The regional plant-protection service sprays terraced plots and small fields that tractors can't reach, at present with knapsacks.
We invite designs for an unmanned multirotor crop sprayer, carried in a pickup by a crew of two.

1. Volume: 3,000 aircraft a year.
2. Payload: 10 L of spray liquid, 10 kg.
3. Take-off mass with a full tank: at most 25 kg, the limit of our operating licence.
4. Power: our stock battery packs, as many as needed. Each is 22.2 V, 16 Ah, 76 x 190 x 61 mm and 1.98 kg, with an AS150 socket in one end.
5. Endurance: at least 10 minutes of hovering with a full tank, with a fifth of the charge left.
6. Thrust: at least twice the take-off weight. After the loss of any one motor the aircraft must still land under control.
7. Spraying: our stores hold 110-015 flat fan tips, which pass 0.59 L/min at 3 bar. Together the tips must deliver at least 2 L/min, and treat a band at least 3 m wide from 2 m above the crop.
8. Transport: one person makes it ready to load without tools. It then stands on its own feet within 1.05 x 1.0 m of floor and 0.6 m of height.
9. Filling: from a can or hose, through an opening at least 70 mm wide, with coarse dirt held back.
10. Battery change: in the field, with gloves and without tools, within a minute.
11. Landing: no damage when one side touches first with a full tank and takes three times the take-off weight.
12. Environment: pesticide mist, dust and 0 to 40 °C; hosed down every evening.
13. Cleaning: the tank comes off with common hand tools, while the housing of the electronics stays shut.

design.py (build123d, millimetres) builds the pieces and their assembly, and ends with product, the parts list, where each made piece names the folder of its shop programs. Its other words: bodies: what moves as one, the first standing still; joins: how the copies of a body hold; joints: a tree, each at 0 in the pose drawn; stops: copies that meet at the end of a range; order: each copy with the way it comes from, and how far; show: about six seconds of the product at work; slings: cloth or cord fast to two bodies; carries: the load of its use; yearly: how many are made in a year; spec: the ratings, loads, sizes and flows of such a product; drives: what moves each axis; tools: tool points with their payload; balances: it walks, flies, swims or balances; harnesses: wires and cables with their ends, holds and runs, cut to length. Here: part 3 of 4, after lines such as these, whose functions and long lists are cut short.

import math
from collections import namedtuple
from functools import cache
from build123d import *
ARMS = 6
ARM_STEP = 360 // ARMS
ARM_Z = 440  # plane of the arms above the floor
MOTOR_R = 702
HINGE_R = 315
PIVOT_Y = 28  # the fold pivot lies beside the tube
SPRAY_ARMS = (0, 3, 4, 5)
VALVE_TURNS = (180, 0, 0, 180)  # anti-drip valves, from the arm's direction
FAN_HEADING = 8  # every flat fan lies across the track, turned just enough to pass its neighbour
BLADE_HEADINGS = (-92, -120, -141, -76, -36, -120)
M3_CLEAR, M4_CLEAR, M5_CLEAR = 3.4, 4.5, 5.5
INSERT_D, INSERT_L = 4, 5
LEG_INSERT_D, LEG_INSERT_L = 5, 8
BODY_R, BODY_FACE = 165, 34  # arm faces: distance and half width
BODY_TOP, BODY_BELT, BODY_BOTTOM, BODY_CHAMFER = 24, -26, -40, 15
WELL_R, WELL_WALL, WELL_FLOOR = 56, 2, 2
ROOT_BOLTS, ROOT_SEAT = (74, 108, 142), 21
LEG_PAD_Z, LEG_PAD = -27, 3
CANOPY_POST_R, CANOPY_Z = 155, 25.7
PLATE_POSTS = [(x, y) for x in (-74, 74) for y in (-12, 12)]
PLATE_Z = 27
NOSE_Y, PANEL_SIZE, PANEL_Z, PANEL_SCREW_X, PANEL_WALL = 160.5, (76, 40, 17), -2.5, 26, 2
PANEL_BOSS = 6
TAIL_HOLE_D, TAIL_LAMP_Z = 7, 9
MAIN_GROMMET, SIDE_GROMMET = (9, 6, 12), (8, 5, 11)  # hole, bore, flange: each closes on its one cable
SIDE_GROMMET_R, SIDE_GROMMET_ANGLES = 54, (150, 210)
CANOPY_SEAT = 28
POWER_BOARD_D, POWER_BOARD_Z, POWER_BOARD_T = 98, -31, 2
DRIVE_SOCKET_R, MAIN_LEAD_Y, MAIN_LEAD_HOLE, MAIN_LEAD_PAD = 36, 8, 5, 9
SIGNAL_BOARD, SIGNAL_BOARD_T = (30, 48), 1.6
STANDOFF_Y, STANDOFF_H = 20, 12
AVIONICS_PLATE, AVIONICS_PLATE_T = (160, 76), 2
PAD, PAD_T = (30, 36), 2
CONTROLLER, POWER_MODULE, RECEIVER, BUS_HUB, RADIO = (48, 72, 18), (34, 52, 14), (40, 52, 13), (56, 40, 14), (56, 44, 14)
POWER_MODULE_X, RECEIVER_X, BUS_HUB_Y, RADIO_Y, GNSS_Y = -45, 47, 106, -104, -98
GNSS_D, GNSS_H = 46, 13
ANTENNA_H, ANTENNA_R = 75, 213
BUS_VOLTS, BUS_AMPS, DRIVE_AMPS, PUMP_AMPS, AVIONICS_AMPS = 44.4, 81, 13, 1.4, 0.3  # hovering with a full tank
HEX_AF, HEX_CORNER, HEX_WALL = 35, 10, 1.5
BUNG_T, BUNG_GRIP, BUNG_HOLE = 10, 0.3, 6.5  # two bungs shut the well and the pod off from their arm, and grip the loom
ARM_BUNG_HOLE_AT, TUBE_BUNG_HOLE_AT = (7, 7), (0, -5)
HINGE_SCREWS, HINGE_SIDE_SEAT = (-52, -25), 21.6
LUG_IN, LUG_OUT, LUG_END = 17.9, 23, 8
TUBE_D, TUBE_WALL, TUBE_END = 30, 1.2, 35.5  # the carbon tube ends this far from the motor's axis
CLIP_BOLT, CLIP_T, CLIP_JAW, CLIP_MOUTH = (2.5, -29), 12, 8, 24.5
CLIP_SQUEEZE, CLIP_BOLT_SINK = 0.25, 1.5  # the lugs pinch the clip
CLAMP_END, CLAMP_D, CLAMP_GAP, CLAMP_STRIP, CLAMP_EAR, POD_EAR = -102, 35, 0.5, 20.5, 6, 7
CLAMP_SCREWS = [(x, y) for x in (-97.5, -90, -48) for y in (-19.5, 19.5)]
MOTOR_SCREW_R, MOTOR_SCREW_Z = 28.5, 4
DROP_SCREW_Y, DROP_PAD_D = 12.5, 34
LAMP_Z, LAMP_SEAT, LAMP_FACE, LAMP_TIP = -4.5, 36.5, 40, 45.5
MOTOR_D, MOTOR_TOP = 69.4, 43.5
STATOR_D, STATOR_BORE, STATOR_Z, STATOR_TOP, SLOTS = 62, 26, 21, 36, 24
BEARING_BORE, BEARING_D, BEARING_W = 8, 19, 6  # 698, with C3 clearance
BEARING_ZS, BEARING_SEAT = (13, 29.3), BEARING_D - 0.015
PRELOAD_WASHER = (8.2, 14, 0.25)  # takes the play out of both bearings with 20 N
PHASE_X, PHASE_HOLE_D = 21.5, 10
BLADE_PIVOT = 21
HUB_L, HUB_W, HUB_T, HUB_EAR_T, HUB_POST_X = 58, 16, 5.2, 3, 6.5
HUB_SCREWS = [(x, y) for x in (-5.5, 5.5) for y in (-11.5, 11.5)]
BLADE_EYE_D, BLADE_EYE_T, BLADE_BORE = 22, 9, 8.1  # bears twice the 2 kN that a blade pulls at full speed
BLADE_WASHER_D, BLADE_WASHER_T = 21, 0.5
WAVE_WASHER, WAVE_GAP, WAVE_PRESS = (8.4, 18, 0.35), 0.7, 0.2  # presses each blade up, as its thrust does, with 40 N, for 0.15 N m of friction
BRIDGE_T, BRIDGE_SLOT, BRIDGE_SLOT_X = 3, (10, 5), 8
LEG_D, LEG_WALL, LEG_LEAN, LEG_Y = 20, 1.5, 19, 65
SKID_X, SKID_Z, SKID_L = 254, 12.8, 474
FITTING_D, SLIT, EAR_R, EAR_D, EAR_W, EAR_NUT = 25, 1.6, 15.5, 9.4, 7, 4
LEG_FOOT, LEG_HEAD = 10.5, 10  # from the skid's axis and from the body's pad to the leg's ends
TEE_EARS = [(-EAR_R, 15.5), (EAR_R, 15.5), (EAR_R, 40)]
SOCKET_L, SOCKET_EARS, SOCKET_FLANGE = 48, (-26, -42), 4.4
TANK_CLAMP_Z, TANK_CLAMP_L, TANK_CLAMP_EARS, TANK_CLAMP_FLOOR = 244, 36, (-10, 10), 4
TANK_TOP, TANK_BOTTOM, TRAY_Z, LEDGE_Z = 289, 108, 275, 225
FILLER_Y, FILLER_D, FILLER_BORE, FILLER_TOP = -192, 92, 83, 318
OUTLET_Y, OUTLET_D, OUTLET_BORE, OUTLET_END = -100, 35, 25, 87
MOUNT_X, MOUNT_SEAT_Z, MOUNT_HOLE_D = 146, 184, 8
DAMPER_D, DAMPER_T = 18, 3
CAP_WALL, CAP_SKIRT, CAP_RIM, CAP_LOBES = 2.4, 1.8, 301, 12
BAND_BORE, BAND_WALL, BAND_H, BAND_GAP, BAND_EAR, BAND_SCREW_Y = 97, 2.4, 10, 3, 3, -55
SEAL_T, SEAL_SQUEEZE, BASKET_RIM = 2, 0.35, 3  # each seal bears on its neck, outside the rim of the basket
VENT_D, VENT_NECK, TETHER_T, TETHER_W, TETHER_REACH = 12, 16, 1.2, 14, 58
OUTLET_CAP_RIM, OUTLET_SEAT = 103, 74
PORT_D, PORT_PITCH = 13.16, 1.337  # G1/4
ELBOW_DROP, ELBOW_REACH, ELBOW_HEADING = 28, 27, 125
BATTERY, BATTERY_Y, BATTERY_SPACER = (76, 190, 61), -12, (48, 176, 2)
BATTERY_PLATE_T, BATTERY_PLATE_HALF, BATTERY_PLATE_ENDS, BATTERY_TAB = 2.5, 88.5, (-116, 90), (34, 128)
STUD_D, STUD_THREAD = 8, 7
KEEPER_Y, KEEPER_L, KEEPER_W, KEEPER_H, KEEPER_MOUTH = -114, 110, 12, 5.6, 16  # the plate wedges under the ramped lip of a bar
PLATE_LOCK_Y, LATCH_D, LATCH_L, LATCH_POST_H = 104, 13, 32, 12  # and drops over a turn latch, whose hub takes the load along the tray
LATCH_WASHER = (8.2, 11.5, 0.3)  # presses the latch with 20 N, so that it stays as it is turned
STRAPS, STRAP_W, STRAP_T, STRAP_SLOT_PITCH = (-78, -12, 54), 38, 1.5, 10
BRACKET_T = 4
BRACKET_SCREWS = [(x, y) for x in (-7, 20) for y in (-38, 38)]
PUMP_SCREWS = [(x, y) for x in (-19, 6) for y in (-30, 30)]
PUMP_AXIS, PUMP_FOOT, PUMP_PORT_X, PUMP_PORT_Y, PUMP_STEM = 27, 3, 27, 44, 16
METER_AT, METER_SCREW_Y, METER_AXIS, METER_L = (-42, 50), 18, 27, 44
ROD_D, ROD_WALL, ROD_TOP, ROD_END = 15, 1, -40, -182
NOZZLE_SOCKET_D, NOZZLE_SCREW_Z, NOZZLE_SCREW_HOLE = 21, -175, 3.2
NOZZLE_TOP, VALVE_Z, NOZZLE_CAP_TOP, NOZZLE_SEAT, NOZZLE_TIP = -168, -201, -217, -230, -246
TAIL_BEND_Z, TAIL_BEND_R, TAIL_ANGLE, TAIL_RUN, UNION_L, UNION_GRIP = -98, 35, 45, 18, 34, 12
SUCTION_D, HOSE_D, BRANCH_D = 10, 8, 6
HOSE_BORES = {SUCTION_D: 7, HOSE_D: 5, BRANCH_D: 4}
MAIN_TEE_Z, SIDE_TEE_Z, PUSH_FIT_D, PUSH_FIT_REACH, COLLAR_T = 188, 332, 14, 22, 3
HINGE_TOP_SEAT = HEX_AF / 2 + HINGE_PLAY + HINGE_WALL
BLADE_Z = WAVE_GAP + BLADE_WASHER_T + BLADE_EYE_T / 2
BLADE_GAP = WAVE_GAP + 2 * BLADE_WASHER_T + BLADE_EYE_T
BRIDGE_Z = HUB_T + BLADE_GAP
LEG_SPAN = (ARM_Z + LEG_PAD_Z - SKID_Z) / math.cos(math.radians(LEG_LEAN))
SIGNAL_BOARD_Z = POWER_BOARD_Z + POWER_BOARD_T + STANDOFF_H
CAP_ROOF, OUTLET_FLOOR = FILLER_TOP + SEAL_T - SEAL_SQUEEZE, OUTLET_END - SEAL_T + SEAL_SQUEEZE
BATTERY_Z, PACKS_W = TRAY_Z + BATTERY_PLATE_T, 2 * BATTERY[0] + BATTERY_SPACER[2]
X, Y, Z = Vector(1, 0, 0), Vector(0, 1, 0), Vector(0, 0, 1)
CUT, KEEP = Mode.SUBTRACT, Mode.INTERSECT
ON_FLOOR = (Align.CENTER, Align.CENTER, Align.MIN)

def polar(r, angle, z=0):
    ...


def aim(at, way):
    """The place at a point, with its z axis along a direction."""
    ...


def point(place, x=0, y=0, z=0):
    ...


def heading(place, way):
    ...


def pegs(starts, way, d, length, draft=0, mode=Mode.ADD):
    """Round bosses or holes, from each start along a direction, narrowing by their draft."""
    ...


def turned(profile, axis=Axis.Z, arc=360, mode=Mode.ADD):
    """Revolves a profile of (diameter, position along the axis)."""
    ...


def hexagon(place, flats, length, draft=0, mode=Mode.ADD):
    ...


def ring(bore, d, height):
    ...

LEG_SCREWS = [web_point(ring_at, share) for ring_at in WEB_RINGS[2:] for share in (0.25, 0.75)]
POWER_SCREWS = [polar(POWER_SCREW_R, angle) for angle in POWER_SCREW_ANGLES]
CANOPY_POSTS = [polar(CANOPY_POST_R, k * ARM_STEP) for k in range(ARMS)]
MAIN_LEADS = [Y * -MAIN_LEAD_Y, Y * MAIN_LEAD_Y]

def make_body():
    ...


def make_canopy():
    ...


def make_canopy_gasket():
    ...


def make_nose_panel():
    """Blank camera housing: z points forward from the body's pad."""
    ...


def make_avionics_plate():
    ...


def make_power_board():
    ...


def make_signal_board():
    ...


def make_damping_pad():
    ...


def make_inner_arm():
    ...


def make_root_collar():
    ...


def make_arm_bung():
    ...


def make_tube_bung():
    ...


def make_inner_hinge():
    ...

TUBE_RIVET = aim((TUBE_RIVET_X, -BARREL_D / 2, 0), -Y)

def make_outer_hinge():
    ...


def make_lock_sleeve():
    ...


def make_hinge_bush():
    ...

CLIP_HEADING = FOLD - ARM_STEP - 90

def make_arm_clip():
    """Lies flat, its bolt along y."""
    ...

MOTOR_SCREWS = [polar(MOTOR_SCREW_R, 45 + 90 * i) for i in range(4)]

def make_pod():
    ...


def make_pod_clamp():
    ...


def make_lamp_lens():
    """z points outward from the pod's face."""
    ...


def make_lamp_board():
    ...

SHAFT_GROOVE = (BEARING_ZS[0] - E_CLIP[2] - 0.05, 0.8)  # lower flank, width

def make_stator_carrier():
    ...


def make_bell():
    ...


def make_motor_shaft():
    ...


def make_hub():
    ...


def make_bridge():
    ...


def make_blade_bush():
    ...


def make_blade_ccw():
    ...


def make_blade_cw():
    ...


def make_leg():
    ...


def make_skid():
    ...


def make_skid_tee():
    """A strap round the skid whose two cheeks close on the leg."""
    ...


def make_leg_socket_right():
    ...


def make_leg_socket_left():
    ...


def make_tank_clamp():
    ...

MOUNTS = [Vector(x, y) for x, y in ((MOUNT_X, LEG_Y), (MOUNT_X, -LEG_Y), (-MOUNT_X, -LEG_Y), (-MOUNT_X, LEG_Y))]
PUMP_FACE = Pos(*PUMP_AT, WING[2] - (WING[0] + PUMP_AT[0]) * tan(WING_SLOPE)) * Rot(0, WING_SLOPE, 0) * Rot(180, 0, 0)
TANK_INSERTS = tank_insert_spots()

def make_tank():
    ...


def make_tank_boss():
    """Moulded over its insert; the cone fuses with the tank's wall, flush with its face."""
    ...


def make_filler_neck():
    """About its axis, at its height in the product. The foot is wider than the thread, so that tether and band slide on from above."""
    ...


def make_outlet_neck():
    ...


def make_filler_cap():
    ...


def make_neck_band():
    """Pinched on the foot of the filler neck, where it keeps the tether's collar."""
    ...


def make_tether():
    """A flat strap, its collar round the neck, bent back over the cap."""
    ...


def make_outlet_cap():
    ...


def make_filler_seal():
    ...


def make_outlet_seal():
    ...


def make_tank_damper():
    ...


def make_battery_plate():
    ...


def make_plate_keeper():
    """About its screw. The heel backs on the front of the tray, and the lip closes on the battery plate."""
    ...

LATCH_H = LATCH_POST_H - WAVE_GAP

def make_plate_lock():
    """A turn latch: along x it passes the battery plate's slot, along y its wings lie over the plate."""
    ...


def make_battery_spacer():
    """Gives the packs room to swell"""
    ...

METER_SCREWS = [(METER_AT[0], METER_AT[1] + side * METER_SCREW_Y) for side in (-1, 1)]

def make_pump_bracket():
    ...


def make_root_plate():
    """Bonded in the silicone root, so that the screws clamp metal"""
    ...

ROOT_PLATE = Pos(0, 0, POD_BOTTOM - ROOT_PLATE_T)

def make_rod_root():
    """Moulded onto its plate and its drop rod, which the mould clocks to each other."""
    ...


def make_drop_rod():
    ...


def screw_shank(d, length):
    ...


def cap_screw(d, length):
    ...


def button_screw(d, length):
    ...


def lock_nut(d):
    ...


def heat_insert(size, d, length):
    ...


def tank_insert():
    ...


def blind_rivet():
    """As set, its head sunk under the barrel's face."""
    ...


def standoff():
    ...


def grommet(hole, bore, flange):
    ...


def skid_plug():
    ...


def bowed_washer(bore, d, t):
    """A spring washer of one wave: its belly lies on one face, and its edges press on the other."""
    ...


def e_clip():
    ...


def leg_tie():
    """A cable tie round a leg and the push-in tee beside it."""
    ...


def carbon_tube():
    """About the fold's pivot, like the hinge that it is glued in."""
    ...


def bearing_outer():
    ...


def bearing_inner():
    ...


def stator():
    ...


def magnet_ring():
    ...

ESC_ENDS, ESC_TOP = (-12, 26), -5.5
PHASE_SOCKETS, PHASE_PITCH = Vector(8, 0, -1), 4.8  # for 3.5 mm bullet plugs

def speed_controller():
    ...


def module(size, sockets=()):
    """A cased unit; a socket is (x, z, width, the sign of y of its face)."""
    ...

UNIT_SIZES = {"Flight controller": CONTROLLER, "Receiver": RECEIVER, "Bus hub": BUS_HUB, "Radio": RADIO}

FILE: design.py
UNIT_SOCKETS = {  # JST GH: x, z, pins, face
    "Flight controller": {"power": (-16, 12, 5, 1), "hub": (0, 13, 4, 1), "receiver": (16, 12, 3, 1), "outputs": (0, 5, 10, 1), "radio": (-10, 5, 4, -1), "gnss": (6, 13, 6, -1)},
    "Receiver": {"bus": (0, 7, 3, 1)}, "Bus hub": {"bus": (0, 8, 4, -1), "lamp": (0, 8, 3, 1)}, "Radio": {"bus": (-10, 8, 4, 1)}}


def cased_unit(name):
    return module(UNIT_SIZES[name], [(x, z, 1.25 * pins + 1.7, side) for x, z, pins, side in UNIT_SOCKETS[name].values()])


def gnss_puck():
    with BuildPart() as puck:
        Cylinder(GNSS_D / 2, GNSS_H, align=ON_FLOOR)
        fillet(puck.faces().sort_by(Axis.Z)[-1].edges(), 6)
    return puck.part


def antenna():
    with BuildPart() as whip:
        with BuildSketch():
            RectangleRounded(12, 14, 3)
        extrude(amount=5)
        turned([(0, 5), (10, 5), (9, 18), (7, 20), (6, ANTENNA_H - 1), (4, ANTENNA_H), (0, ANTENNA_H)])
    return whip.part


BATTERY_SOCKET_Z = 38


def battery():
    with BuildPart() as pack:
        Box(*BATTERY, align=ON_FLOOR)
        fillet(pack.edges(), 5)
        with Locations((0, BATTERY[1] / 2, BATTERY_SOCKET_Z)):  # AS150 socket
            Box(29, 8, 16)
            Box(25.4, 21, 12.4, mode=CUT)
        pegs([(x, BATTERY[1] / 2 + 3, BATTERY_SOCKET_Z) for x in (-6.5, 6.5)], -Y, 7, 14)
    return pack.part


def battery_strap():
    height = BATTERY[2] + BATTERY_PLATE_T
    with BuildPart() as strap:
        for grow, mode in ((STRAP_T, Mode.ADD), (0, CUT)):
            with BuildSketch(Plane.XZ) as loop:
                with Locations((0, height / 2)):
                    Rectangle(PACKS_W + 2 * grow, height + 2 * grow)
                fillet(loop.vertices().group_by(Axis.Y)[-1], 5 + grow)
            extrude(amount=STRAP_W / 2, both=True, mode=mode)
    return strap.part


def latch_post():
    head, top = LATCH_D - 1, LATCH_POST_H + 2
    with BuildPart() as post:
        turned(screw_shank(4, STUD_THREAD) + [(STUD_D, 0), (STUD_D, LATCH_POST_H), (head, LATCH_POST_H), (head, top - 0.5), (head - 1, top), (0, top)])
        hexagon(Pos(0, 0, top - 3), 3, 3, mode=CUT)
    return post.part


# ======== Bought: the liquid's way

def strainer():
    with BuildPart() as basket:
        turned([(FILLER_BORE + BASKET_RIM, 0), (FILLER_BORE + BASKET_RIM, 1.4), (FILLER_BORE - 2.5, 1.4),
                (68, -44), (0, -44), (0, -45), (70, -45), (FILLER_BORE - 0.5, 0)])
        with Locations((0, 0, -26)), PolarLocations(38, 24):
            Box(12, 1, 30, mode=CUT)
    return basket.part


def outlet_filter():
    with BuildPart() as basket:
        turned([(OUTLET_BORE + BASKET_RIM, -1.4), (OUTLET_BORE + BASKET_RIM, 0), (OUTLET_BORE - 0.4, 0), (22, 28), (0, 28), (0, 27), (20, 27), (23, -1.4)])
        with Locations((0, 0, 13)), PolarLocations(11, 12):
            Box(5, 1.2, 22, mode=CUT)
    return basket.part


def vent():
    with BuildPart() as plug:
        turned([(2, -CAP_WALL - 3), (VENT_D - 1, -CAP_WALL - 3), (VENT_D + 3, -CAP_WALL), (VENT_D, -CAP_WALL), (VENT_D, 0), (VENT_NECK, 0),
                (VENT_NECK, TETHER_T), (32, TETHER_T), (32, TETHER_T + 2), (30, TETHER_T + 3), (2, TETHER_T + 3)])
    return plug.part

def push_fit(mouths, d=PUSH_FIT_D):
    """A push-in elbow or tee; a mouth is its way and its hose."""
    with BuildPart() as fitting:
        Box(d - 1, d - 1, d - 1)
        fillet(fitting.edges(), 0.4 * d)
        for way, _ in mouths:
            pegs([(0, 0, 0)], way, d - 2.4, 9)
            pegs([way * 8.5], way, d, PUSH_FIT_REACH - 8.5)
        Box(d - 8.5, d - 8.5, d - 8.5, mode=CUT)
        for way, hose in mouths:
            pegs([(0, 0, 0)], way, HOSE_BORES[hose], PUSH_FIT_REACH, mode=CUT)
    return fitting.part


def push_fit_elbow(hose, d):
    with BuildPart() as elbow:
        add(push_fit([(X, hose), (Z, hose)], d))
        pegs([Z * PUSH_FIT_REACH], -Z, hose, PUMP_STEM, mode=CUT)  # takes the pump's stem
    return elbow.part


def release_collar(hose):
    """z points out of the fitting's mouth."""
    with BuildPart() as collar:
        turned([(hose, COLLAR_T), (PUSH_FIT_D, COLLAR_T), (PUSH_FIT_D, 0), (10, 0), (10, -3), (11.4, -3), (10, -5), (hose, -5)])
    return collar.part


def push_fit_tee(run):
    with BuildPart() as tee:
        add(push_fit([(X, HOSE_D), (Z, run), (-Z, run)]))
        for way in (X, Z, -Z):  # seats for the collars
            pegs([way * PUSH_FIT_REACH], -way, 10, 3, mode=CUT)
            pegs([way * (PUSH_FIT_REACH - 3)], -way, 11.6, 2.2, mode=CUT)
    return tee.part


def outlet_elbow():
    with BuildPart() as elbow:
        turned([(0, 7), (PORT_D, 7), (PORT_D, -7), (18, -8), (18, -ELBOW_DROP - 7), (13, -ELBOW_DROP - 10), (0, -ELBOW_DROP - 10)])
        hexagon(Pos(0, 0, -5.5), 16, 5.5)
        pegs([Z * -ELBOW_DROP], X, 17, ELBOW_REACH)
        pegs([Z * 7], -Z, 8, ELBOW_DROP + 12, mode=CUT)
        pegs([Z * -ELBOW_DROP], X, 7, ELBOW_REACH, mode=CUT)
    return elbow.part


PUMP_MOTOR = (-62, -18)  # ends of the motor can
PUMP_HEAD = (12, 42)


def pump_case():
    """About the pump's axis; its feet are toward -z."""
    back, front = PUMP_MOTOR
    with BuildPart() as case:
        turned([(0, back), (44, back), (48, back + 2), (48, front), (51, front), (51, PUMP_HEAD[0]), (0, PUMP_HEAD[0])], Axis.X)
        with BuildSketch(Plane.XY.offset(-PUMP_AXIS)):
            with Locations(*[(x, 0) for x, _ in PUMP_SCREWS[::2]]):
                SlotOverall(72, 10, rotation=90)
        extrude(amount=PUMP_FOOT)
        with Locations(*[(x, 0, -PUMP_AXIS) for x, _ in PUMP_SCREWS[::2]]):
            Box(8, 36, 14, align=ON_FLOOR)
        pegs([(*at, -PUMP_AXIS) for at in PUMP_SCREWS], Z, M3_CLEAR, PUMP_FOOT, mode=CUT)
        turned([(0, back + 2), (8.1, back + 2), (8.1, back + 8), (41, back + 8), (41, front - 4), (8.1, front - 4), (8.1, front + 6), (40, front + 6),
                (40, PUMP_HEAD[0]), (0, PUMP_HEAD[0])], Axis.X, mode=CUT)
        pegs([(0, 0, 0)], Z, 2, 26, mode=CUT)  # weep hole behind the diaphragm
        add(pump_head())
    return case.part


def pump_rotor():
    back, front = PUMP_MOTOR
    with BuildPart() as rotor:
        turned([(0, back + 2.1), (8, back + 2.1), (8, back + 8.1), (39, back + 8.1), (39, front - 4.1), (8, front - 4.1), (8, 2), (0, 2)], Axis.X)
        pegs([(-3, 1.5, 0)], X, 26, 8)  # eccentric with its bearing
    return rotor.part


def pump_head():
    start, end = PUMP_HEAD
    with BuildPart() as head:
        with BuildSketch(Plane.YZ.offset(start)):
            RectangleRounded(50, 50, 10)
        extrude(amount=end - start)
        chamfer(head.faces().sort_by(Axis.X)[-1].edges(), 2)
        with BuildSketch(Plane.YZ.offset(end)):  # pressure switch
            RectangleRounded(30, 24, 6)
        extrude(amount=19, taper=8)
        pegs([(end, y, z) for y in (-18, 18) for z in (-18, 18)], X, 6, 2.5)
        for way in (Y, -Y):
            pegs([X * PUMP_PORT_X], way, 16, PUMP_PORT_Y - PUMP_STEM)
        pegs([X * PUMP_PORT_X], Y, 8, PUMP_PORT_Y)
        pegs([X * PUMP_PORT_X], -Y, 10, PUMP_PORT_Y)
        pegs([(PUMP_PORT_X, -PUMP_PORT_Y, 0)], Y, 6, 2 * PUMP_PORT_Y, mode=CUT)
        pegs([X * (start + 2)], X, 34, 20, mode=CUT)  # chamber over the diaphragm
    return head.part


def flow_meter():
    with BuildPart() as meter:
        with BuildSketch():
            SlotOverall(2 * METER_SCREW_Y + 9, 9, rotation=90)
        extrude(amount=PUMP_FOOT)
        turned([(0, 0), (28, 0), (28, METER_AXIS + 7), (25, METER_AXIS + 9), (0, METER_AXIS + 9)])
        pegs([(-METER_L / 2, 0, METER_AXIS)], X, 12, METER_L)
        pegs([(-METER_L / 2, 0, METER_AXIS)], X, 6, METER_L, mode=CUT)
        pegs([(0, y, 0) for y in (-METER_SCREW_Y, METER_SCREW_Y)], Z, M3_CLEAR, PUMP_FOOT, mode=CUT)
    return meter.part


def bayonet_lugs(mode):
    with Locations(Z * (NOZZLE_SEAT + 8)):
        Box(21, 4, 3, mode=mode)


def nozzle_body():
    with BuildPart() as body:
        turned([(0, NOZZLE_SEAT), (16, NOZZLE_SEAT), (17, ROD_END - 5), (NOZZLE_SOCKET_D, ROD_END - 3), (NOZZLE_SOCKET_D, NOZZLE_TOP), (ROD_D + 0.1, NOZZLE_TOP),
                (ROD_D + 0.1, ROD_END), (0, ROD_END)])
        turned([(BRANCH_D, ROD_END), (12, ROD_END), (12, ROD_END + UNION_GRIP), (BRANCH_D, ROD_END + UNION_GRIP)])  # push-in inlet
        for way in (Y, -Y):
            pegs([Z * NOZZLE_SCREW_Z + way * (ROD_D / 2 - ROD_WALL)], way, 3, ROD_D, mode=CUT)
        pegs([Z * VALVE_Z], X, 15, 14)  # anti-drip valve
        pegs([(11, 0, VALVE_Z)], X, 27, 16, 3)
        pegs([Vector(11, 0, VALVE_Z) + Vector(0, 13, 0).rotate(Axis.X, 45 * i) for i in range(8)], X, 4, 14)
        pegs([(27, 0, VALVE_Z)], X, 16, 12, 6)
        bayonet_lugs(Mode.ADD)
        pegs([Z * NOZZLE_SEAT], Z, 2.8, 70, mode=CUT)
    return body.part


def nozzle_cap():
    with BuildPart() as cap:
        turned([(0, NOZZLE_CAP_TOP), (22, NOZZLE_CAP_TOP), (25, NOZZLE_CAP_TOP - 3), (25, NOZZLE_SEAT - 3), (20, NOZZLE_SEAT - 6), (18, NOZZLE_TIP + 3), (0, NOZZLE_TIP + 3)])
        with BuildSketch(Plane.XY.offset(NOZZLE_SEAT - 5)):  # wings
            SlotOverall(34, 5, rotation=90)
        extrude(amount=11)
        turned([(0, NOZZLE_CAP_TOP), (16.3, NOZZLE_CAP_TOP), (16, NOZZLE_SEAT), (15, NOZZLE_SEAT), (15, NOZZLE_SEAT - 3), (10, NOZZLE_SEAT - 3), (10, NOZZLE_TIP), (0, NOZZLE_TIP)], mode=CUT)
        bayonet_lugs(CUT)
    return cap.part


def nozzle_tip():
    with BuildPart() as tip:
        turned([(2.8, NOZZLE_SEAT), (15, NOZZLE_SEAT), (15, NOZZLE_SEAT - 3), (10, NOZZLE_SEAT - 3), (10, NOZZLE_TIP + 2), (7, NOZZLE_TIP), (0.9, NOZZLE_TIP),
                (0.9, NOZZLE_TIP + 2), (2.8, NOZZLE_TIP + 3)])
        with BuildSketch(Plane.YZ):  # fan slot
            Polygon((-1, NOZZLE_TIP), (1, NOZZLE_TIP), (0, NOZZLE_TIP + 1.8), align=None)
        extrude(amount=6, both=True, mode=CUT)
    return tip.part


TAIL_WAY = Z.rotate(Axis.Y, -TAIL_ANGLE)
TAIL_BEND_END = Vector(-TAIL_BEND_R, 0, TAIL_BEND_Z) + (X * TAIL_BEND_R).rotate(Axis.Y, -TAIL_ANGLE)
UNION_AT = TAIL_BEND_END + TAIL_WAY * TAIL_RUN


def nozzle_tail():
    """The hose from the nozzle's push-in inlet, up the rod and out of its slot."""
    with BuildPart() as tail:
        with BuildLine():
            Line(Z * ROD_END, Z * TAIL_BEND_Z)
            TangentArc(Z * TAIL_BEND_Z, TAIL_BEND_END, tangent=Z)
            Line(TAIL_BEND_END, UNION_AT + TAIL_WAY * UNION_GRIP)
        with BuildSketch(Plane.XY.offset(ROD_END)):
            Circle(3)
            Circle(2, mode=CUT)
        sweep()
    return tail.part


def union():
    with BuildPart() as fitting:
        half = [(4, UNION_GRIP), (6, UNION_GRIP), (6, 0), (12, 0), (12, 1.5), (10, 1.5), (10, 3), (12.5, 3), (12.5, 13), (10.5, 14)]
        turned(half + [(d, UNION_L - z) for d, z in reversed(half)])
    return fitting.part


# ======== Places

def each(frames, *places):
    """Every place in every frame."""
    return [frame * place for frame in frames for place in places]


def up(z):
    return Pos(0, 0, z)


def ear_screws(centres, way):
    return [aim(Vector(at) + way * EAR_W, way) for at in centres]


def ear_nuts(centres, way):
    return [aim(Vector(at) - way * EAR_NUT, way) * FLIP for at in centres]


FLIP, ALONG_X = Rot(180, 0, 0), Rot(0, 90, 0)
BODY = up(ARM_Z)
ARM_PLACES = [BODY * Rot(0, 0, k * ARM_STEP) for k in range(ARMS)]
ARM_BUNGS = each(ARM_PLACES, Plane.YZ.offset(WELL_R).location)
HINGES = each(ARM_PLACES, Pos(HINGE_R, 0))
HINGE_SCREW_SEATS = [(Z, HINGE_TOP_SEAT), (-Z, HINGE_TOP_SEAT), (Y, HINGE_SIDE_SEAT), (-Y, HINGE_SIDE_SEAT)]
PODS = each(ARM_PLACES, Pos(MOTOR_R, 0))
TUBE_BUNGS = each(PODS, Plane.YZ.offset(-TUBE_END - BUNG_T).location)
LAMPS = each(PODS, Plane((0, 0, LAMP_Z), x_dir=Y, z_dir=X).location)
ROTORS = [pod * Rot(0, 0, BLADE_HEADINGS[k] - k * ARM_STEP) for k, pod in enumerate(PODS)]
HUBS = each(ROTORS, up(MOTOR_TOP))
BLADE_SEATS = [Rot(0, 0, turn) * Pos(BLADE_PIVOT, 0, HUB_T) for turn in (0, 180)]
PIVOTS = each(HUBS, *BLADE_SEATS)
DROPS = [PODS[k] for k in SPRAY_ARMS]
NOZZLES = [drop * Rot(0, 0, turn) for drop, turn in zip(DROPS, VALVE_TURNS)]
FAN_TIPS = [Pos(drop.position) * Rot(0, 0, FAN_HEADING) for drop in DROPS]

SKIDS = [Rot(0, 0, turn) * Pos(SKID_X, 0, SKID_Z) for turn in (0, 180)]
FEET = each(SKIDS, *[Pos(0, y) * Rot(0, -LEG_LEAN, 0) for y in (LEG_Y, -LEG_Y)])  # right rear, right front, left front, left rear
LEG_TOPS = each(FEET, up(LEG_SPAN))


def on_leg(i, z):
    return FEET[i] * up((z - SKID_Z) / math.cos(math.radians(LEG_LEAN)))


TANK_CLAMPS = [on_leg(i, TANK_CLAMP_Z) for i in range(4)]
TEE_PINCH = ([(0, *at) for at in TEE_EARS], X)
SOCKET_SLITS = [top * Pos(EAR_R, 0) * Rot(0, 0, 180 * i) for i, top in enumerate(LEG_TOPS)]
SOCKET_PINCH = ([(0, 0, z) for z in SOCKET_EARS], Y)
CLAMP_PINCH = ([(EAR_R, 0, z) for z in TANK_CLAMP_EARS], Y)
LEG_INSERTS = [Pos(sx * at.X, sy * at.Y, ARM_Z + LEG_PAD_Z) * FLIP for sx, sy in ((1, 1), (1, -1), (-1, -1), (-1, 1)) for at in LEG_SCREWS]

NOSE_PANEL = BODY * Plane((0, -NOSE_Y, PANEL_Z), x_dir=X, z_dir=-Y).location
TAIL_LAMP = BODY * Plane((0, NOSE_Y, TAIL_LAMP_Z - 3), x_dir=X, z_dir=Y).location
PANEL_INSERTS = [NOSE_PANEL * Pos(x, 0, PANEL_BOSS) for x in (-PANEL_SCREW_X, PANEL_SCREW_X)]
CANOPY_INSERTS = [BODY * Pos(at + Z * CANOPY_Z) for at in CANOPY_POSTS]
PLATE_INSERTS = [BODY * Pos(*at, PLATE_Z) for at in PLATE_POSTS]
POWER_INSERTS = [BODY * Pos(at + Z * POWER_BOARD_Z) for at in POWER_SCREWS]
STANDOFFS = [BODY * Pos(0, y, POWER_BOARD_Z + POWER_BOARD_T) for y in (-STANDOFF_Y, STANDOFF_Y)]
WELL = BODY * up(BODY_BOTTOM + WELL_FLOOR)
SIDE_GROMMETS = [WELL * Pos(polar(SIDE_GROMMET_R, angle)) for angle in SIDE_GROMMET_ANGLES]
DECK = BODY * up(PLATE_Z + AVIONICS_PLATE_T + PAD_T)
UNITS = {"Flight controller": DECK, "Power module": DECK * Pos(POWER_MODULE_X, 0), "Receiver": DECK * Pos(RECEIVER_X, 0),
         "Bus hub": BODY * Pos(0, BUS_HUB_Y, BODY_TOP + PAD_T), "Radio": BODY * Pos(0, RADIO_Y, BODY_TOP + PAD_T),
         "GNSS receiver": BODY * Pos(0, GNSS_Y, BODY_TOP + RADIO[2] + 2 * PAD_T)}
ANTENNAS = [NOSE_PANEL * Pos(0, PANEL_SIZE[1] / 2) * Rot(-91, 0, 0) * Pos(0, -9) * Rot(0, 0, -90), ARM_PLACES[3] * Pos(ANTENNA_R, 0, HEX_AF / 2)]

FILLER, OUTLET = Pos(0, FILLER_Y), Pos(0, OUTLET_Y)
OUTLET_ELBOW = OUTLET * up(OUTLET_SEAT) * Rot(0, 0, ELBOW_HEADING)
BATTERIES = [Pos(side * (PACKS_W - BATTERY[0]) / 2, BATTERY_Y, BATTERY_Z) for side in (-1, 1)]
MOUNT_PLACES = [Pos(at) for at in MOUNTS]
KEEPER, LATCH = Pos(0, KEEPER_Y, TRAY_Z), Pos(0, PLATE_LOCK_Y, TRAY_Z)
NECK_BAND = FILLER * up(TANK_TOP + TETHER_T)
BAND_EARS = [NECK_BAND * aim((side * (BAND_GAP / 2 + BAND_EAR), BAND_SCREW_Y, BAND_H / 2), X * side) for side in (-1, 1)]
PUMP_DECK = PUMP_FACE * up(BRACKET_T)
PUMP = PUMP_DECK * up(PUMP_AXIS)
METER = PUMP_DECK * Pos(*METER_AT)
INLET_ELBOW = PUMP * Pos(PUMP_PORT_X, PUMP_STEM - PUMP_PORT_Y - PUSH_FIT_REACH) * Rot(-90, 0, 0) * Rot(0, 0, -40)
DELIVERY_ELBOW = PUMP * Pos(PUMP_PORT_X, PUMP_PORT_Y - PUMP_STEM + PUSH_FIT_REACH) * Rot(90, 0, 0) * Rot(0, 0, 180)
LEG_TIES = [on_leg(3, MAIN_TEE_Z) * Rot(0, 0, 55), on_leg(2, SIDE_TEE_Z) * Rot(0, 0, 90), on_leg(1, SIDE_TEE_Z) * Rot(0, 0, 90)]
TEES = [tie * Pos((LEG_D + PUSH_FIT_D) / 2, 0) * turn for tie, turn in zip(LEG_TIES, (Rot(0, 0, -12), Pos(), Rot(0, 0, 90) * ALONG_X))]
TEE_MOUTHS = [aim(way * PUSH_FIT_REACH, way) for way in (X, Z, -Z)]

if __name__ == "__main__":
    inner_arm, root_collar, inner_hinge, outer_hinge, lock_sleeve = make_inner_arm(), make_root_collar(), make_inner_hinge(), make_outer_hinge(), make_lock_sleeve()
    hinge_bush, arm_clip, pod, pod_clamp, lamp_lens, lamp_board = make_hinge_bush(), make_arm_clip(), make_pod(), make_pod_clamp(), make_lamp_lens(), make_lamp_board()
    carrier, bell, motor_shaft, hub, bridge, blade_bush = make_stator_carrier(), make_bell(), make_motor_shaft(), make_hub(), make_bridge(), make_blade_bush()
    leg, skid, skid_tee, tank_clamp, tank_damper = make_leg(), make_skid(), make_skid_tee(), make_tank_clamp(), make_tank_damper()
    rod_root, root_plate, drop_rod, damping_pad = make_rod_root(), make_root_plate(), make_drop_rod(), make_damping_pad()
    outer_arm, windings, magnets, controller, retainer = carbon_tube(), stator(), magnet_ring(), speed_controller(), e_clip()
    outer_race, inner_race, blade_washer = bearing_outer(), bearing_inner(), ring(BLADE_BORE + 0.1, BLADE_WASHER_D, BLADE_WASHER_T)
    body_insert, sealed_insert, mount_washer, plug, strap, post = heat_insert(3, INSERT_D, INSERT_L), tank_insert(), ring(5.3, 15, 1), skid_plug(), battery_strap(), standoff()
    valve_body, valve_cap, fan_tip, tail, tail_union = nozzle_body(), nozzle_cap(), nozzle_tip(), nozzle_tail(), union()
    branch_tee, feed_collar, branch_collar = push_fit_tee(BRANCH_D), release_collar(HOSE_D), release_collar(BRANCH_D)
    cable_tie, side_grommet, whip, wave_washer = leg_tie(), grommet(*SIDE_GROMMET), antenna(), bowed_washer(*WAVE_WASHER)
    arm_bung, tube_bung, tank_boss, rivet = make_arm_bung(), make_tube_bung(), make_tank_boss(), blind_rivet()
    preload_washer, leg_insert = bowed_washer(*PRELOAD_WASHER), heat_insert(4, LEG_INSERT_D, LEG_INSERT_L)

    assembly = Compound(children=[
        BODY * make_body(),  # Body
        *[at * body_insert for at in CANOPY_INSERTS + PLATE_INSERTS + POWER_INSERTS + PANEL_INSERTS],  # Body insert
        *[at * leg_insert for at in LEG_INSERTS],  # Leg insert
        BODY * make_canopy(),  # Canopy
        BODY * up(BODY_TOP) * make_canopy_gasket(),  # Canopy gasket
        *[at * up(CANOPY_SEAT - CANOPY_Z) * button_screw(3, 8) for at in CANOPY_INSERTS],  # Canopy screw
        NOSE_PANEL * make_nose_panel(),  # Nose panel
        *[at * up(PANEL_WALL) * button_screw(3, 8) for at in PANEL_INSERTS],  # Panel screw
        TAIL_LAMP * module((26, 20, 7)),  # Status lamp
        *[at * whip for at in ANTENNAS],  # Antenna
        *[WELL * Pos(at) * grommet(*MAIN_GROMMET) for at in MAIN_LEADS],  # Main grommet
        *[at * side_grommet for at in SIDE_GROMMETS],  # Side grommet
        BODY * up(POWER_BOARD_Z) * make_power_board(),  # Power board
        *[at * up(POWER_BOARD_T) * button_screw(3, 8) for at in POWER_INSERTS],  # Board screw
        *[at * post for at in STANDOFFS],  # Standoff
        BODY * up(SIGNAL_BOARD_Z) * make_signal_board(),  # Signal board
        *[at * button_screw(3, 6) for at in each(STANDOFFS, up(-POWER_BOARD_T) * FLIP) + each(STANDOFFS, up(STANDOFF_H + SIGNAL_BOARD_T))],  # Standoff screw
        BODY * up(PLATE_Z) * make_avionics_plate(),  # Avionics plate
        *[at * up(AVIONICS_PLATE_T) * button_screw(3, 8) for at in PLATE_INSERTS],  # Plate screw
        *[at * up(-PAD_T) * damping_pad for at in UNITS.values()],  # Damping pad
        UNITS["Flight controller"] * cased_unit("Flight controller"),  # Flight controller
        UNITS["Power module"] * module(POWER_MODULE),  # Power module
        UNITS["Receiver"] * cased_unit("Receiver"),  # Receiver
        UNITS["Bus hub"] * cased_unit("Bus hub"),  # Bus hub
        UNITS["Radio"] * cased_unit("Radio"),  # Radio
        UNITS["GNSS receiver"] * gnss_puck(),  # GNSS receiver

        *[at * inner_arm for at in ARM_PLACES],  # Inner arm
        *[at * Pos(BODY_R, 0) * root_collar for at in ARM_PLACES],  # Root collar
        *[at * arm_bung for at in ARM_BUNGS],  # Arm bung
        *[at * cap_screw(3, 50) for at in each(ARM_PLACES, *[Pos(r, 0, ROOT_SEAT) for r in ROOT_BOLTS])],  # Root bolt
        *[at * lock_nut(3) for at in each(ARM_PLACES, *[Pos(r, 0, -ROOT_SEAT) * FLIP for r in ROOT_BOLTS])],  # Root nut
        *[at * inner_hinge for at in HINGES],  # Inner hinge
        *[at * button_screw(3, 6) for at in each(HINGES, *[aim(X * s + way * seat, way) for way, seat in HINGE_SCREW_SEATS for s in HINGE_SCREWS])],  # Hinge screw
        *[at * hinge_bush for at in each(HINGES, Pos(0, PIVOT_Y, LUG_IN), Pos(0, PIVOT_Y, -LUG_OUT))],  # Hinge bush
        *[at * Pos(0, PIVOT_Y, LUG_OUT) * button_screw(5, 55) for at in HINGES],  # Pivot bolt
        *[at * Pos(0, PIVOT_Y, -LUG_OUT) * FLIP * lock_nut(5) for at in HINGES],  # Pivot nut
        *[at * Pos(*CLIP_BOLT) * Rot(0, 0, CLIP_HEADING) * Rot(90, 0, 0) * arm_clip for at in HINGES],  # Arm clip
        *[at * Pos(*CLIP_BOLT, LUG_OUT - CLIP_BOLT_SINK) * cap_screw(3, 50) for at in HINGES],  # Clip bolt
        *[at * Pos(*CLIP_BOLT, -LUG_OUT) * FLIP * lock_nut(3) for at in HINGES],  # Clip nut
        *[at * outer_hinge for at in HINGES],  # Outer hinge
        *[at * ALONG_X * lock_sleeve for at in HINGES],  # Lock sleeve
        *[at * outer_arm for at in HINGES],  # Outer arm
        *[at * TUBE_RIVET * rivet for at in HINGES],  # Arm rivet
        *[at * tube_bung for at in TUBE_BUNGS],  # Tube bung

        *[at * pod for at in PODS],  # Pod
        *[at * pod_clamp for at in PODS],  # Pod clamp
        *[at * cap_screw(3, 12) for at in each(PODS, *[Pos(*at, CLAMP_EAR) for at in CLAMP_SCREWS])],  # Pod screw
        *[at * controller for at in PODS],  # Speed controller
        *[at * up(LAMP_SEAT) * lamp_board for at in LAMPS],  # Lamp board
        *[at * up(LAMP_FACE) * lamp_lens for at in LAMPS[:4]],  # Clear lens
        *[at * up(LAMP_FACE) * lamp_lens for at in LAMPS[4:]],  # Green lens
        *[at * carrier for at in PODS],  # Stator carrier
        *[at * cap_screw(3, 12) for at in each(PODS, *[Pos(at + Z * MOTOR_SCREW_Z) * FLIP for at in MOTOR_SCREWS])],  # Motor screw
        *[at * windings for at in PODS],  # Stator
        *[at * outer_race for at in each(PODS, *map(up, BEARING_ZS))],  # Bearing outer ring
        *[at * inner_race for at in each(PODS, *map(up, BEARING_ZS))],  # Bearing inner ring
        *[at * motor_shaft for at in ROTORS],  # Motor shaft
        *[at * up(BEARING_ZS[1] + BEARING_W) * preload_washer for at in ROTORS],  # Preload washer
        *[at * up(SHAFT_GROOVE[0] + 0.05) * retainer for at in PODS],  # Shaft clip
        *[at * bell for at in ROTORS],  # Bell
        *[at * magnets for at in ROTORS],  # Magnet ring
        *[at * hub for at in HUBS],  # Hub
        *[at * button_screw(3, 8) for at in each(HUBS, *[Pos(*at, HUB_EAR_T) for at in HUB_SCREWS])],  # Hub screw
        *[at * up(BRIDGE_Z) * bridge for at in HUBS],  # Bridge
        *[at * up(-HUB_T) * blade_bush for at in PIVOTS],  # Blade bush
        *[at * blade_washer for at in each(PIVOTS, up(WAVE_GAP), up(BLADE_GAP - BLADE_WASHER_T))],  # Blade washer
        *[at * up(WAVE_GAP) * FLIP * wave_washer for at in PIVOTS],  # Wave washer
        *[at * up(BLADE_Z) * make_blade_ccw() for at in each(HUBS[::2], *BLADE_SEATS)],  # Blade CCW
        *[at * up(BLADE_Z) * make_blade_cw() for at in each(HUBS[1::2], *BLADE_SEATS)],  # Blade CW
        *[at * up(BLADE_GAP + BRIDGE_T) * button_screw(4, 8) for at in PIVOTS],  # Blade screw

        *[at * make_leg_socket_right() for at in LEG_TOPS[::2]],  # Leg socket right
        *[at * make_leg_socket_left() for at in LEG_TOPS[1::2]],  # Leg socket left
        *[at * up(SOCKET_FLANGE) * cap_screw(4, 12) for at in LEG_INSERTS],  # Flange screw
        *[at * cap_screw(3, 16) for at in each(SOCKET_SLITS, *ear_screws(*SOCKET_PINCH))],  # Socket screw
        *[at * lock_nut(3) for at in each(SOCKET_SLITS, *ear_nuts(*SOCKET_PINCH))],  # Socket nut
        *[at * up(LEG_FOOT) * leg for at in FEET],  # Leg
        *[at * skid_tee for at in FEET],  # Skid tee
        *[at * cap_screw(3, 16) for at in each(FEET, *ear_screws(*TEE_PINCH))],  # Tee screw
        *[at * lock_nut(3) for at in each(FEET, *ear_nuts(*TEE_PINCH))],  # Tee nut
        *[at * aim(-Y * SKID_L / 2, Y) * skid for at in SKIDS],  # Skid
        *[at * plug for at in each(SKIDS, aim(Y * SKID_L / 2, Y), aim(-Y * SKID_L / 2, -Y))],  # Skid plug
        *[at * tank_clamp for at in TANK_CLAMPS],  # Tank clamp
        *[at * cap_screw(3, 16) for at in each(TANK_CLAMPS, *ear_screws(*CLAMP_PINCH))],  # Clamp screw
        *[at * lock_nut(3) for at in each(TANK_CLAMPS, *ear_nuts(*CLAMP_PINCH))],  # Clamp nut

        Pos() * make_tank(),  # Tank
        FILLER * make_filler_neck(),  # Filler neck
        OUTLET * make_outlet_neck(),  # Outlet neck
        *[aim(*spot) * tank_boss for spot in TANK_INSERTS],  # Tank boss
        *[aim(*spot) * sealed_insert for spot in TANK_INSERTS],  # Tank insert
        *[at * tank_damper for at in each(MOUNT_PLACES, up(LEDGE_Z), up(MOUNT_SEAT_Z - DAMPER_T))],  # Tank damper
        *[at * up(MOUNT_SEAT_Z - DAMPER_T - 1) * mount_washer for at in MOUNT_PLACES],  # Tank washer
        *[at * up(MOUNT_SEAT_Z - DAMPER_T - 1) * FLIP * button_screw(5, 60) for at in MOUNT_PLACES],  # Tank bolt
        *[at * up(LEDGE_Z + DAMPER_T + TANK_CLAMP_FLOOR) * Rot(0, 0, 90) * lock_nut(5) for at in MOUNT_PLACES],  # Tank nut
        FILLER * up(FILLER_TOP) * strainer(),  # Strainer
        FILLER * up(CAP_ROOF - SEAL_T) * make_filler_seal(),  # Filler seal
        FILLER * make_filler_cap(),  # Filler cap
        FILLER * up(TANK_TOP) * Rot(0, 0, -90) * make_tether(),  # Tether
        NECK_BAND * make_neck_band(),  # Neck band
        BAND_EARS[0] * cap_screw(3, 16),  # Band screw
        BAND_EARS[1] * lock_nut(3),  # Band nut
        FILLER * up(CAP_ROOF + CAP_WALL) * vent(),  # Vent
        OUTLET * up(OUTLET_END) * outlet_filter(),  # Outlet filter
        OUTLET * up(OUTLET_FLOOR) * make_outlet_seal(),  # Outlet seal
        OUTLET * make_outlet_cap(),  # Outlet cap
        OUTLET_ELBOW * outlet_elbow(),  # Outlet elbow
        up(TRAY_Z) * make_battery_plate(),  # Battery plate
        KEEPER * make_plate_keeper(),  # Plate keeper
        KEEPER * up(KEEPER_H) * button_screw(4, 12),  # Keeper screw
        LATCH * make_plate_lock(),  # Plate lock
        LATCH * up(LATCH_H) * bowed_washer(*LATCH_WASHER),  # Latch washer
        LATCH * latch_post(),  # Latch post

        Pos(-BATTERY_SPACER[2] / 2, BATTERY_Y, BATTERY_Z + BATTERY[2] / 2) * ALONG_X * make_battery_spacer(),  # Battery spacer
        *[at * battery() for at in BATTERIES],  # Battery
        *[Pos(0, y, TRAY_Z) * strap for y in STRAPS],  # Battery strap

        PUMP_FACE * make_pump_bracket(),  # Pump bracket
        *[PUMP_DECK * Pos(*at) * button_screw(4, 10) for at in BRACKET_SCREWS],  # Bracket screw
        PUMP * pump_case(),  # Pump
        PUMP * pump_rotor(),  # Pump rotor
        METER * flow_meter(),  # Flow meter
        *[PUMP_DECK * Pos(*at, PUMP_FOOT) * button_screw(3, 6) for at in PUMP_SCREWS + METER_SCREWS],  # Pump screw
        INLET_ELBOW * push_fit_elbow(SUCTION_D, 17),  # Inlet elbow
        DELIVERY_ELBOW * push_fit_elbow(HOSE_D, PUSH_FIT_D),  # Delivery elbow
        TEES[0] * push_fit_tee(HOSE_D),  # Main tee
        *[at * feed_collar for at in each(TEES[:1], *TEE_MOUTHS)],  # Main tee collar
        *[at * branch_tee for at in TEES[1:]],  # Branch tee
        *[at * feed_collar for at in each(TEES[1:], TEE_MOUTHS[0])],  # Feed collar
        *[at * branch_collar for at in each(TEES[1:], *TEE_MOUTHS[1:])],  # Branch collar
        *[at * up(-14) * cable_tie for at in LEG_TIES],  # Cable tie
        *[at * rod_root for at in DROPS],  # Rod root
        *[at * ROOT_PLATE * root_plate for at in DROPS],  # Root plate
        *[at * button_screw(3, 6) for at in each(DROPS, *[ROOT_PLATE * Pos(0, y) * FLIP for y in (-DROP_SCREW_Y, DROP_SCREW_Y)])],  # Rod screw
        *[at * drop_rod for at in DROPS],  # Drop rod
        *[at * valve_body for at in NOZZLES],  # Nozzle body
        *[at * valve_cap for at in NOZZLES],  # Nozzle cap
        *[at * fan_tip for at in FAN_TIPS],  # Nozzle tip
        *[at * button_screw(3, 4) for at in each(DROPS, *[aim(Z * NOZZLE_SCREW_Z + way * NOZZLE_SOCKET_D / 2, way) for way in (Y, -Y)])],  # Nozzle screw
        *[at * tail for at in DROPS],  # Nozzle hose
        *[at * aim(UNION_AT, TAIL_WAY) * tail_union for at in DROPS],  # Hose union
    ])


# ======== Wiring and hoses
# +BAT: two 6S packs in series, 44.4 V, 81 A hovering, 230 A for seconds at twice the weight in thrust. The AS150 anti-spark plugs are the only hard isolation.
#   The drives have no fuses yet, only the protection in each pack and the current limit of each speed controller.
#   Each arm's loom takes it to a speed controller (13 A, 50 A for seconds), with the throttle pair from the signal board.
#   The controller drives its motor on three phase leads without a sensor or brake, and its lamp at 5 V, 0.1 A.
#   Motors and controllers are all alike, and turn anticlockwise from above when plugged pin to pin; the clockwise rotors 2, 4 and 6 have V and W crossed.
# +PUMP: +BAT behind a 4 A fuse, 1.4 A, to the pump's own controller, with its speed pair from the signal board.
# +AVIONICS: +BAT behind a 4 A fuse, 0.3 A, to the power module, which reports its voltage to the flight controller for the low-battery landing.
# +5V: from the power module, 1.3 A, to the flight controller, and on to receiver, radio, GNSS, bus hub, status lamp and flow meter.
# The pilot's stop command reaches the flight controller through the receiver, and sets all throttle lines to zero.

ARM_NUMBERS = range(1, ARMS + 1)
TEE_PARTS = [["Main tee-1", *[f"Main tee collar-{i}" for i in (1, 2, 3)]],
             *[[f"Branch tee-{n}", f"Feed collar-{n}", f"Branch collar-{2 * n - 1}", f"Branch collar-{2 * n}"] for n in (1, 2)]]


def end_on(copy, by, place, at, out, row=None, **more):
    end = {"on": copy, "by": by, "at": point(place, *at), "out": heading(place, out), **more}
    return end if row is None else end | {"row": heading(place, row)}


def header(board, number, **more):
    return {"board": board, "ref": f"J{number}", **more}


def tied(copy, place, at, along):
    return {"tie": copy, "at": point(place, *at), "along": heading(place, along)}


def breakout(place, at, along):
    return {"at": point(place, *at), "along": heading(place, along)}


def led(place, *points):
    return [point(place, *at) for at in points]


def straight_through(start, end, *cores):
    """Signal wires from pin to pin; a core is a net, a colour and its amps."""
    return [[net, f"{start}.{pin}", f"{end}.{pin}", f"AWG26 {colour}", amps] for pin, (net, colour, amps) in enumerate(cores, 1)]


def slack(stations, radius):
    """Slack for the fold lies in the arm as a long spiral."""
    return [(x, radius * math.cos(x / 22), radius * math.sin(x / 22)) for x in stations]


def arm_loom(n):
    """Held on both sides of the fold: by the bungs at the arm's two ends."""
    arm, pod = ARM_PLACES[n - 1], PODS[n - 1]
    return {"name": f"Arm loom {n}", "after": f"Pod clamp-{n}",
            "ends": {"power": header("Power board-1", n, keyed="in line with its arm"), "signal": header("Signal board-1", n, keyed="numbered sleeve"),
                     "drive": end_on(f"Speed controller-{n}", "lead", pod, (ESC_ENDS[0], 0, ESC_TOP - 2), -X, Y, pitch=3.8)},
            "holds": {"root": {"by": f"Arm bung-{n}", "at": point(ARM_BUNGS[n - 1], *ARM_BUNG_HOLE_AT, BUNG_T / 2), "along": heading(arm, X), "after": f"Arm bung-{n}"},
                      "tip": {"by": f"Tube bung-{n}", "at": point(TUBE_BUNGS[n - 1], *TUBE_BUNG_HOLE_AT, BUNG_T / 2), "along": heading(arm, X)}},
            "runs": [["power", 36, "root"], ["signal", 65, *led(arm, (22, 8, 6), (40, 13, 6)), "root"],
                     {"via": ["root", 651, *led(arm, (80, 8, 6), (108, 10, 3), (146, 9, 4), *slack(range(175, 630, 25), 8)), "tip"], "cover": "braid"}, ["tip", 30, "drive"]],
            "wires": [["GND", "power.1", "drive.2", "AWG14 silicone black", DRIVE_AMPS], ["+BAT", "power.2", "drive.3", "AWG14 silicone red", DRIVE_AMPS],
                      [f"M{n}", "signal.1", "drive.1", "AWG26 white", 0.01], ["GND", "signal.2", "drive.4", "AWG26 black", 0.01]]}


def phase_leads(n):
    """Long enough to be plugged with the motor lifted; they then lie in a loop over the controller."""
    pod, coils = PODS[n - 1], Vector(PHASE_X, 0, STATOR_Z - 2.5)
    sockets = "123" if n % 2 else "132"  # two crossed phases turn the rotor clockwise
    return {"name": f"Phase leads {n}", "after": f"Speed controller-{n}",
            "ends": {"motor": end_on(f"Stator-{n}", "lead", pod, coils, -Z, Y, pitch=2.9),
                     "drive": end_on(f"Speed controller-{n}", "bullet", pod, PHASE_SOCKETS, -X, Y, pitch=PHASE_PITCH)},
            "runs": [["motor", 100, *led(pod, (17, 11, 7), (5, 22, 7.5), (-9, 20, 7.5), (-21, 9, 6), (-22, 1, 3)), "drive"]],
            "wires": [[phase, f"motor.{pin}", f"drive.{socket}", f"AWG16 silicone {colour}", 19.4]
                      for pin, socket, phase, colour in zip("123", sockets, "UVW", ("blue", "yellow", "orange"))]}


def lamp_leads(n):
    pod = PODS[n - 1]
    return {"name": f"Lamp leads {n}", "after": f"Speed controller-{n}",
            "ends": {"drive": end_on(f"Speed controller-{n}", "lead", pod, (-3, -20, ESC_TOP), Z, X, pitch=1.5), "lamp": header(f"Lamp board-{n}", 1, out=heading(pod, -X))},
            "runs": [["drive", 74, *led(pod, (-3, -25, 6), (7, -22, 8), (14, -12, 7), (24, -9, 4), (28, -6, -3)), "lamp"]],
            "wires": straight_through("drive", "lamp", ("+5V", "red", 0.1), ("GND", "black", 0.1))}


def battery_leads():
    """Soldered to the preheated board on the bench. Their contacts pass the grommets as it goes in, and then take their housings; the ties take the pull of unplugging."""
    def plug(n):
        return end_on(f"Battery-{n}", "AS150", BATTERIES[n - 1], (0, BATTERY[1] / 2 + 4, BATTERY_SOCKET_Z), Y, -X, fitted_in_place=True, keyed="either pack fits either plug")

    return {"name": "Battery leads", "after": "Power board-1",
            "ends": {"plus": header("Power board-1", 11, out=-Z), "minus": header("Power board-1", 12, out=-Z), "left": plug(1), "right": plug(2)},
            "holds": {"red": tied("Leg-4", on_leg(3, 344), (0, -13.3, 0), -Z), "black": tied("Leg-4", on_leg(3, 337), (-10.4, -8.3, 0), Z)},
            "runs": [{"via": ["plus", 220, (0, -MAIN_LEAD_Y, 392), (-25, 3, 374), (-85, 72, 384), (-120, 88, 382), "red",
                              250, (-150, 102, 312), (-138, 152, 312), (-100, 184, 308), (-48, 167, 313), "left"], "dressed": True},
                     ["left", 125, (0, 155, 315), "right"],
                     {"via": ["right", 288, (30, 170, 322), (-30, 182, 330), (-90, 146, 322), (-124, 106, 305), "black",
                              201, (-112, 84, 364), (-70, 78, 372), (-16, 28, 377), (0, MAIN_LEAD_Y, 392), "minus"], "dressed": True}],
            "wires": [["+BAT", "plus.1", "left.2", "AWG8 silicone red", BUS_AMPS], ["LINK", "left.1", "right.2", "AWG8 silicone black", BUS_AMPS],
                      ["GND", "right.1", "minus.1", "AWG8 silicone black", BUS_AMPS]]}


def cores(kind, start, end, wires):
    """A round cable from pin to pin; a wire is a net, a colour and its amps."""
    return {"kind": kind, "d": SIDE_GROMMET[1], "from": start, "to": end, "cores": [[net, str(pin), str(pin), colour, amps] for pin, (net, colour, amps) in enumerate(wires, 1)]}


def leg_plug(i, side, pins, way, **more):
    """One half of a sealed plug pair beside a leg, where the tank parts from the frame."""
    return end_on(f"Leg-{i + 1}", f"M8 {pins}", on_leg(i, 302), (0, side * 15.6, 0), way, X, **more)


def pump_cables():
    grommet, kind = SIDE_GROMMETS[0], "4x0.34 flex cable"
    wires = [("+PUMP", "brown", PUMP_AMPS), ("PUMP", "white", 0.01), ("GND", "blue", PUMP_AMPS), ("SIGNAL_GND", "black", 0.01)]
    return [{"name": "Pump cable", "after": "Tank bolt-1",
             "ends": {"power": header("Power board-1", 7, fitted_in_place=True), "signal": header("Signal board-1", 7, keyed="numbered sleeve", fitted_in_place=True),
                      "fork": {"by": "strip", **breakout(grommet, (0, 0, 16), Z)}, "plug": leg_plug(3, 1, 4, Z, mates="Pump lead.plug")},
             "holds": {"high": tied("Leg-4", on_leg(3, 351), (0, 15.4, 0), -Z)},
             "runs": [["power", 98, *led(BODY, (-12, 44, 14), (-36, 32, 16)), "fork"], ["signal", 64, *led(BODY, (-20, 12, 3), (-38, 21, 1)), "fork"],
                      ["fork", 142, *led(grommet, (0, 0, -8)), (-75, 36, 378), (-112, 44, 378), "high", 22, "plug"]],
             "wires": [["GND", "power.1", "fork.3", "AWG22 blue", PUMP_AMPS], ["+PUMP", "power.2", "fork.1", "AWG22 brown", PUMP_AMPS],
                       ["PUMP", "signal.1", "fork.2", "AWG26 white", 0.01], ["GND>SIGNAL_GND", "signal.2", "fork.4", "AWG26 black", 0.01]],
             "cables": [cores(kind, "fork", "plug", wires)]},
            {"name": "Pump lead", "after": "Tank bolt-1",
             "ends": {"plug": leg_plug(3, 1, 4, -Z, mates="Pump cable.plug"), "pump": end_on("Pump-1", "lead", PUMP, (PUMP_MOTOR[0], 0, -12), -X, Y)},
             "runs": [["plug", 134, (-186, 38, 235), (-200, 26, 200), "pump"]], "cables": [cores(kind, "plug", "pump", wires)]}]


def meter_cables():
    grommet, kind = SIDE_GROMMETS[1], "3x0.14 flex cable"
    wires = [("FLOW", "yellow", 0.01), ("+5V", "red", 0.02), ("GND", "black", 0.02)]
    return [{"name": "Flow meter cable", "after": "Tank bolt-1",
             "ends": {"signal": header("Signal board-1", 8, fitted_in_place=True), "plug": leg_plug(2, -1, 3, Z, mates="Flow meter lead.plug")},
             "holds": {"floor": {"by": "Side grommet-2", **breakout(grommet, (0, 0, -WELL_FLOOR / 2), -Z)}, "high": tied("Leg-3", on_leg(2, 351), (0, -15.4, 0), -Z)},
             "runs": [["signal", 96, *led(BODY, (-20, -13, 8), (-40, -23, 4)), "floor", 122, (-75, -36, 378), (-112, -44, 378), "high", 22, "plug"]],
             "cables": [cores(kind, "signal", "plug", wires)]},
            {"name": "Flow meter lead", "after": "Tank bolt-1",
             "ends": {"plug": leg_plug(2, -1, 3, -Z, mates="Flow meter cable.plug"), "meter": end_on("Flow meter-1", "lead", METER, (-14, 0, 12), -X, Y)},
             "runs": [["plug", 124, (-180, -40, 235), (-188, -28, 200), "meter"]], "cables": [cores(kind, "plug", "meter", wires)]}]


def unit_socket(unit, name):
    x, z, pins, side = UNIT_SOCKETS[unit][name]
    return end_on(f"{unit}-1", f"JST GH {pins}", UNITS[unit], (x, side * UNIT_SIZES[unit][1] / 2, z), Y * side, X, keyed="marked on the case")


def unit_lead(unit, at, out):
    return end_on(f"{unit}-1", "lead", UNITS[unit], at, out, X, pitch=1.8)


def link(name, start, end, length, points, *cores):
    """A lead under the canopy; one that comes out of the well is plugged in there before the plate covers it."""
    ends = {key: at if "board" in at else at | {"after": "GNSS receiver-1"} for key, at in (("a", start), ("b", end))}
    return {"name": name, "after": "Antenna-1" if "board" in start | end else "GNSS receiver-1", "ends": ends,
            "runs": [{"via": ["a", length, *led(BODY, *points), "b"], "cover": "twisted"}], "wires": straight_through("a", "b", *cores)}


def five_volts(amps, *signals):
    return [("+5V", "red", amps), *[(net, colour, 0.01) for net, colour in zip(signals, ("white", "yellow", "green", "blue"))], ("GND", "black", amps)]


def avionics_links():
    def controller(name):
        return unit_socket("Flight controller", name)

    face = POWER_MODULE[1] / 2
    outputs = [(f"{net}_IN", "white", 0.01) for net in (*[f"M{n}" for n in ARM_NUMBERS], "PUMP")]
    feed = link("Avionics feed", header("Power board-1", 9), unit_lead("Power module", (0, -face, 7), -Y), 95, [(-8, -45, 20), (-28, -50, 35)])
    feed["wires"] = [["GND", "a.1", "b.1", "AWG22 black", AVIONICS_AMPS], ["+AVIONICS", "a.2", "b.2", "AWG22 red", AVIONICS_AMPS]]
    return [
        feed,
        link("Controller supply", unit_lead("Power module", (0, face, 7), Y), controller("power"), 70, [(-42, 50, 40), (-30, 59, 41), (-19, 53, 43)],
             ("+5V", "red", 0.65), *five_volts(0.65, "BAT_SENSE"), ("GND", "black", 0.65)),
        link("Outputs", controller("outputs"), header("Signal board-1", 9), 100, [(1, 54, 31), (3, 53, 19), (4, 36, 15), (2, 10, 12)],
             *outputs, ("FLOW", "yellow", 0.01), *five_volts(0.02)),
        link("Receiver lead", controller("receiver"), unit_socket("Receiver", "bus"), 70, [(19, 53, 43), (31, 59, 41), (44, 50, 39)], *five_volts(0.14, "SBUS")),
        link("Hub lead", controller("hub"), unit_socket("Bus hub", "bus"), 50, [(0, 62, 45)], *five_volts(0.16, "CAN_H", "CAN_L")),
        link("Radio lead", controller("radio"), unit_socket("Radio", "bus"), 45, [(-8, -60, 40)], *five_volts(0.4, "TX>RX", "RX>TX")),
        link("GNSS lead", controller("gnss"), unit_lead("GNSS receiver", (0, GNSS_D / 2, 4), Y), 39, [(4, -57, 49)], *five_volts(0.1, "TX>RX", "RX>TX", "SCL", "SDA")),
        link("Status lamp lead", unit_socket("Bus hub", "lamp"), end_on("Status lamp-1", "lead", BODY, (0, NOSE_Y, TAIL_LAMP_Z), -Y, X, pitch=1.2), 45,
             [(0, 143, 31), (0, 149, 20)], *five_volts(0.1, "DATA"))]


def aerial_lead(n, foot, socket, via, **holds):
    return {"name": f"Aerial lead {n}", "after": "GNSS receiver-1", "holds": holds,
            "ends": {"aerial": end_on(f"Antenna-{n}", "lead", ANTENNAS[n - 1], *foot), "radio": end_on("Radio-1", "SMA", UNITS["Radio"], *socket, fitted_in_place=True)},
            "runs": [["aerial", *via, "radio"]], "cables": [{"kind": "coax RG178", "d": 1.8, "from": "aerial", "to": "radio"}]}


def hose(name, start, end, via, holds=None, d=HOSE_D):
    return {"name": name, "after": "Cable tie-1", "ends": {"a": start, "b": end}, "holds": holds or {}, "runs": [["a", *via, "b"]],
            "cables": [{"kind": f"clear PU hose {d}x{HOSE_BORES[d]}", "d": d, "from": "a", "to": "b"}]}
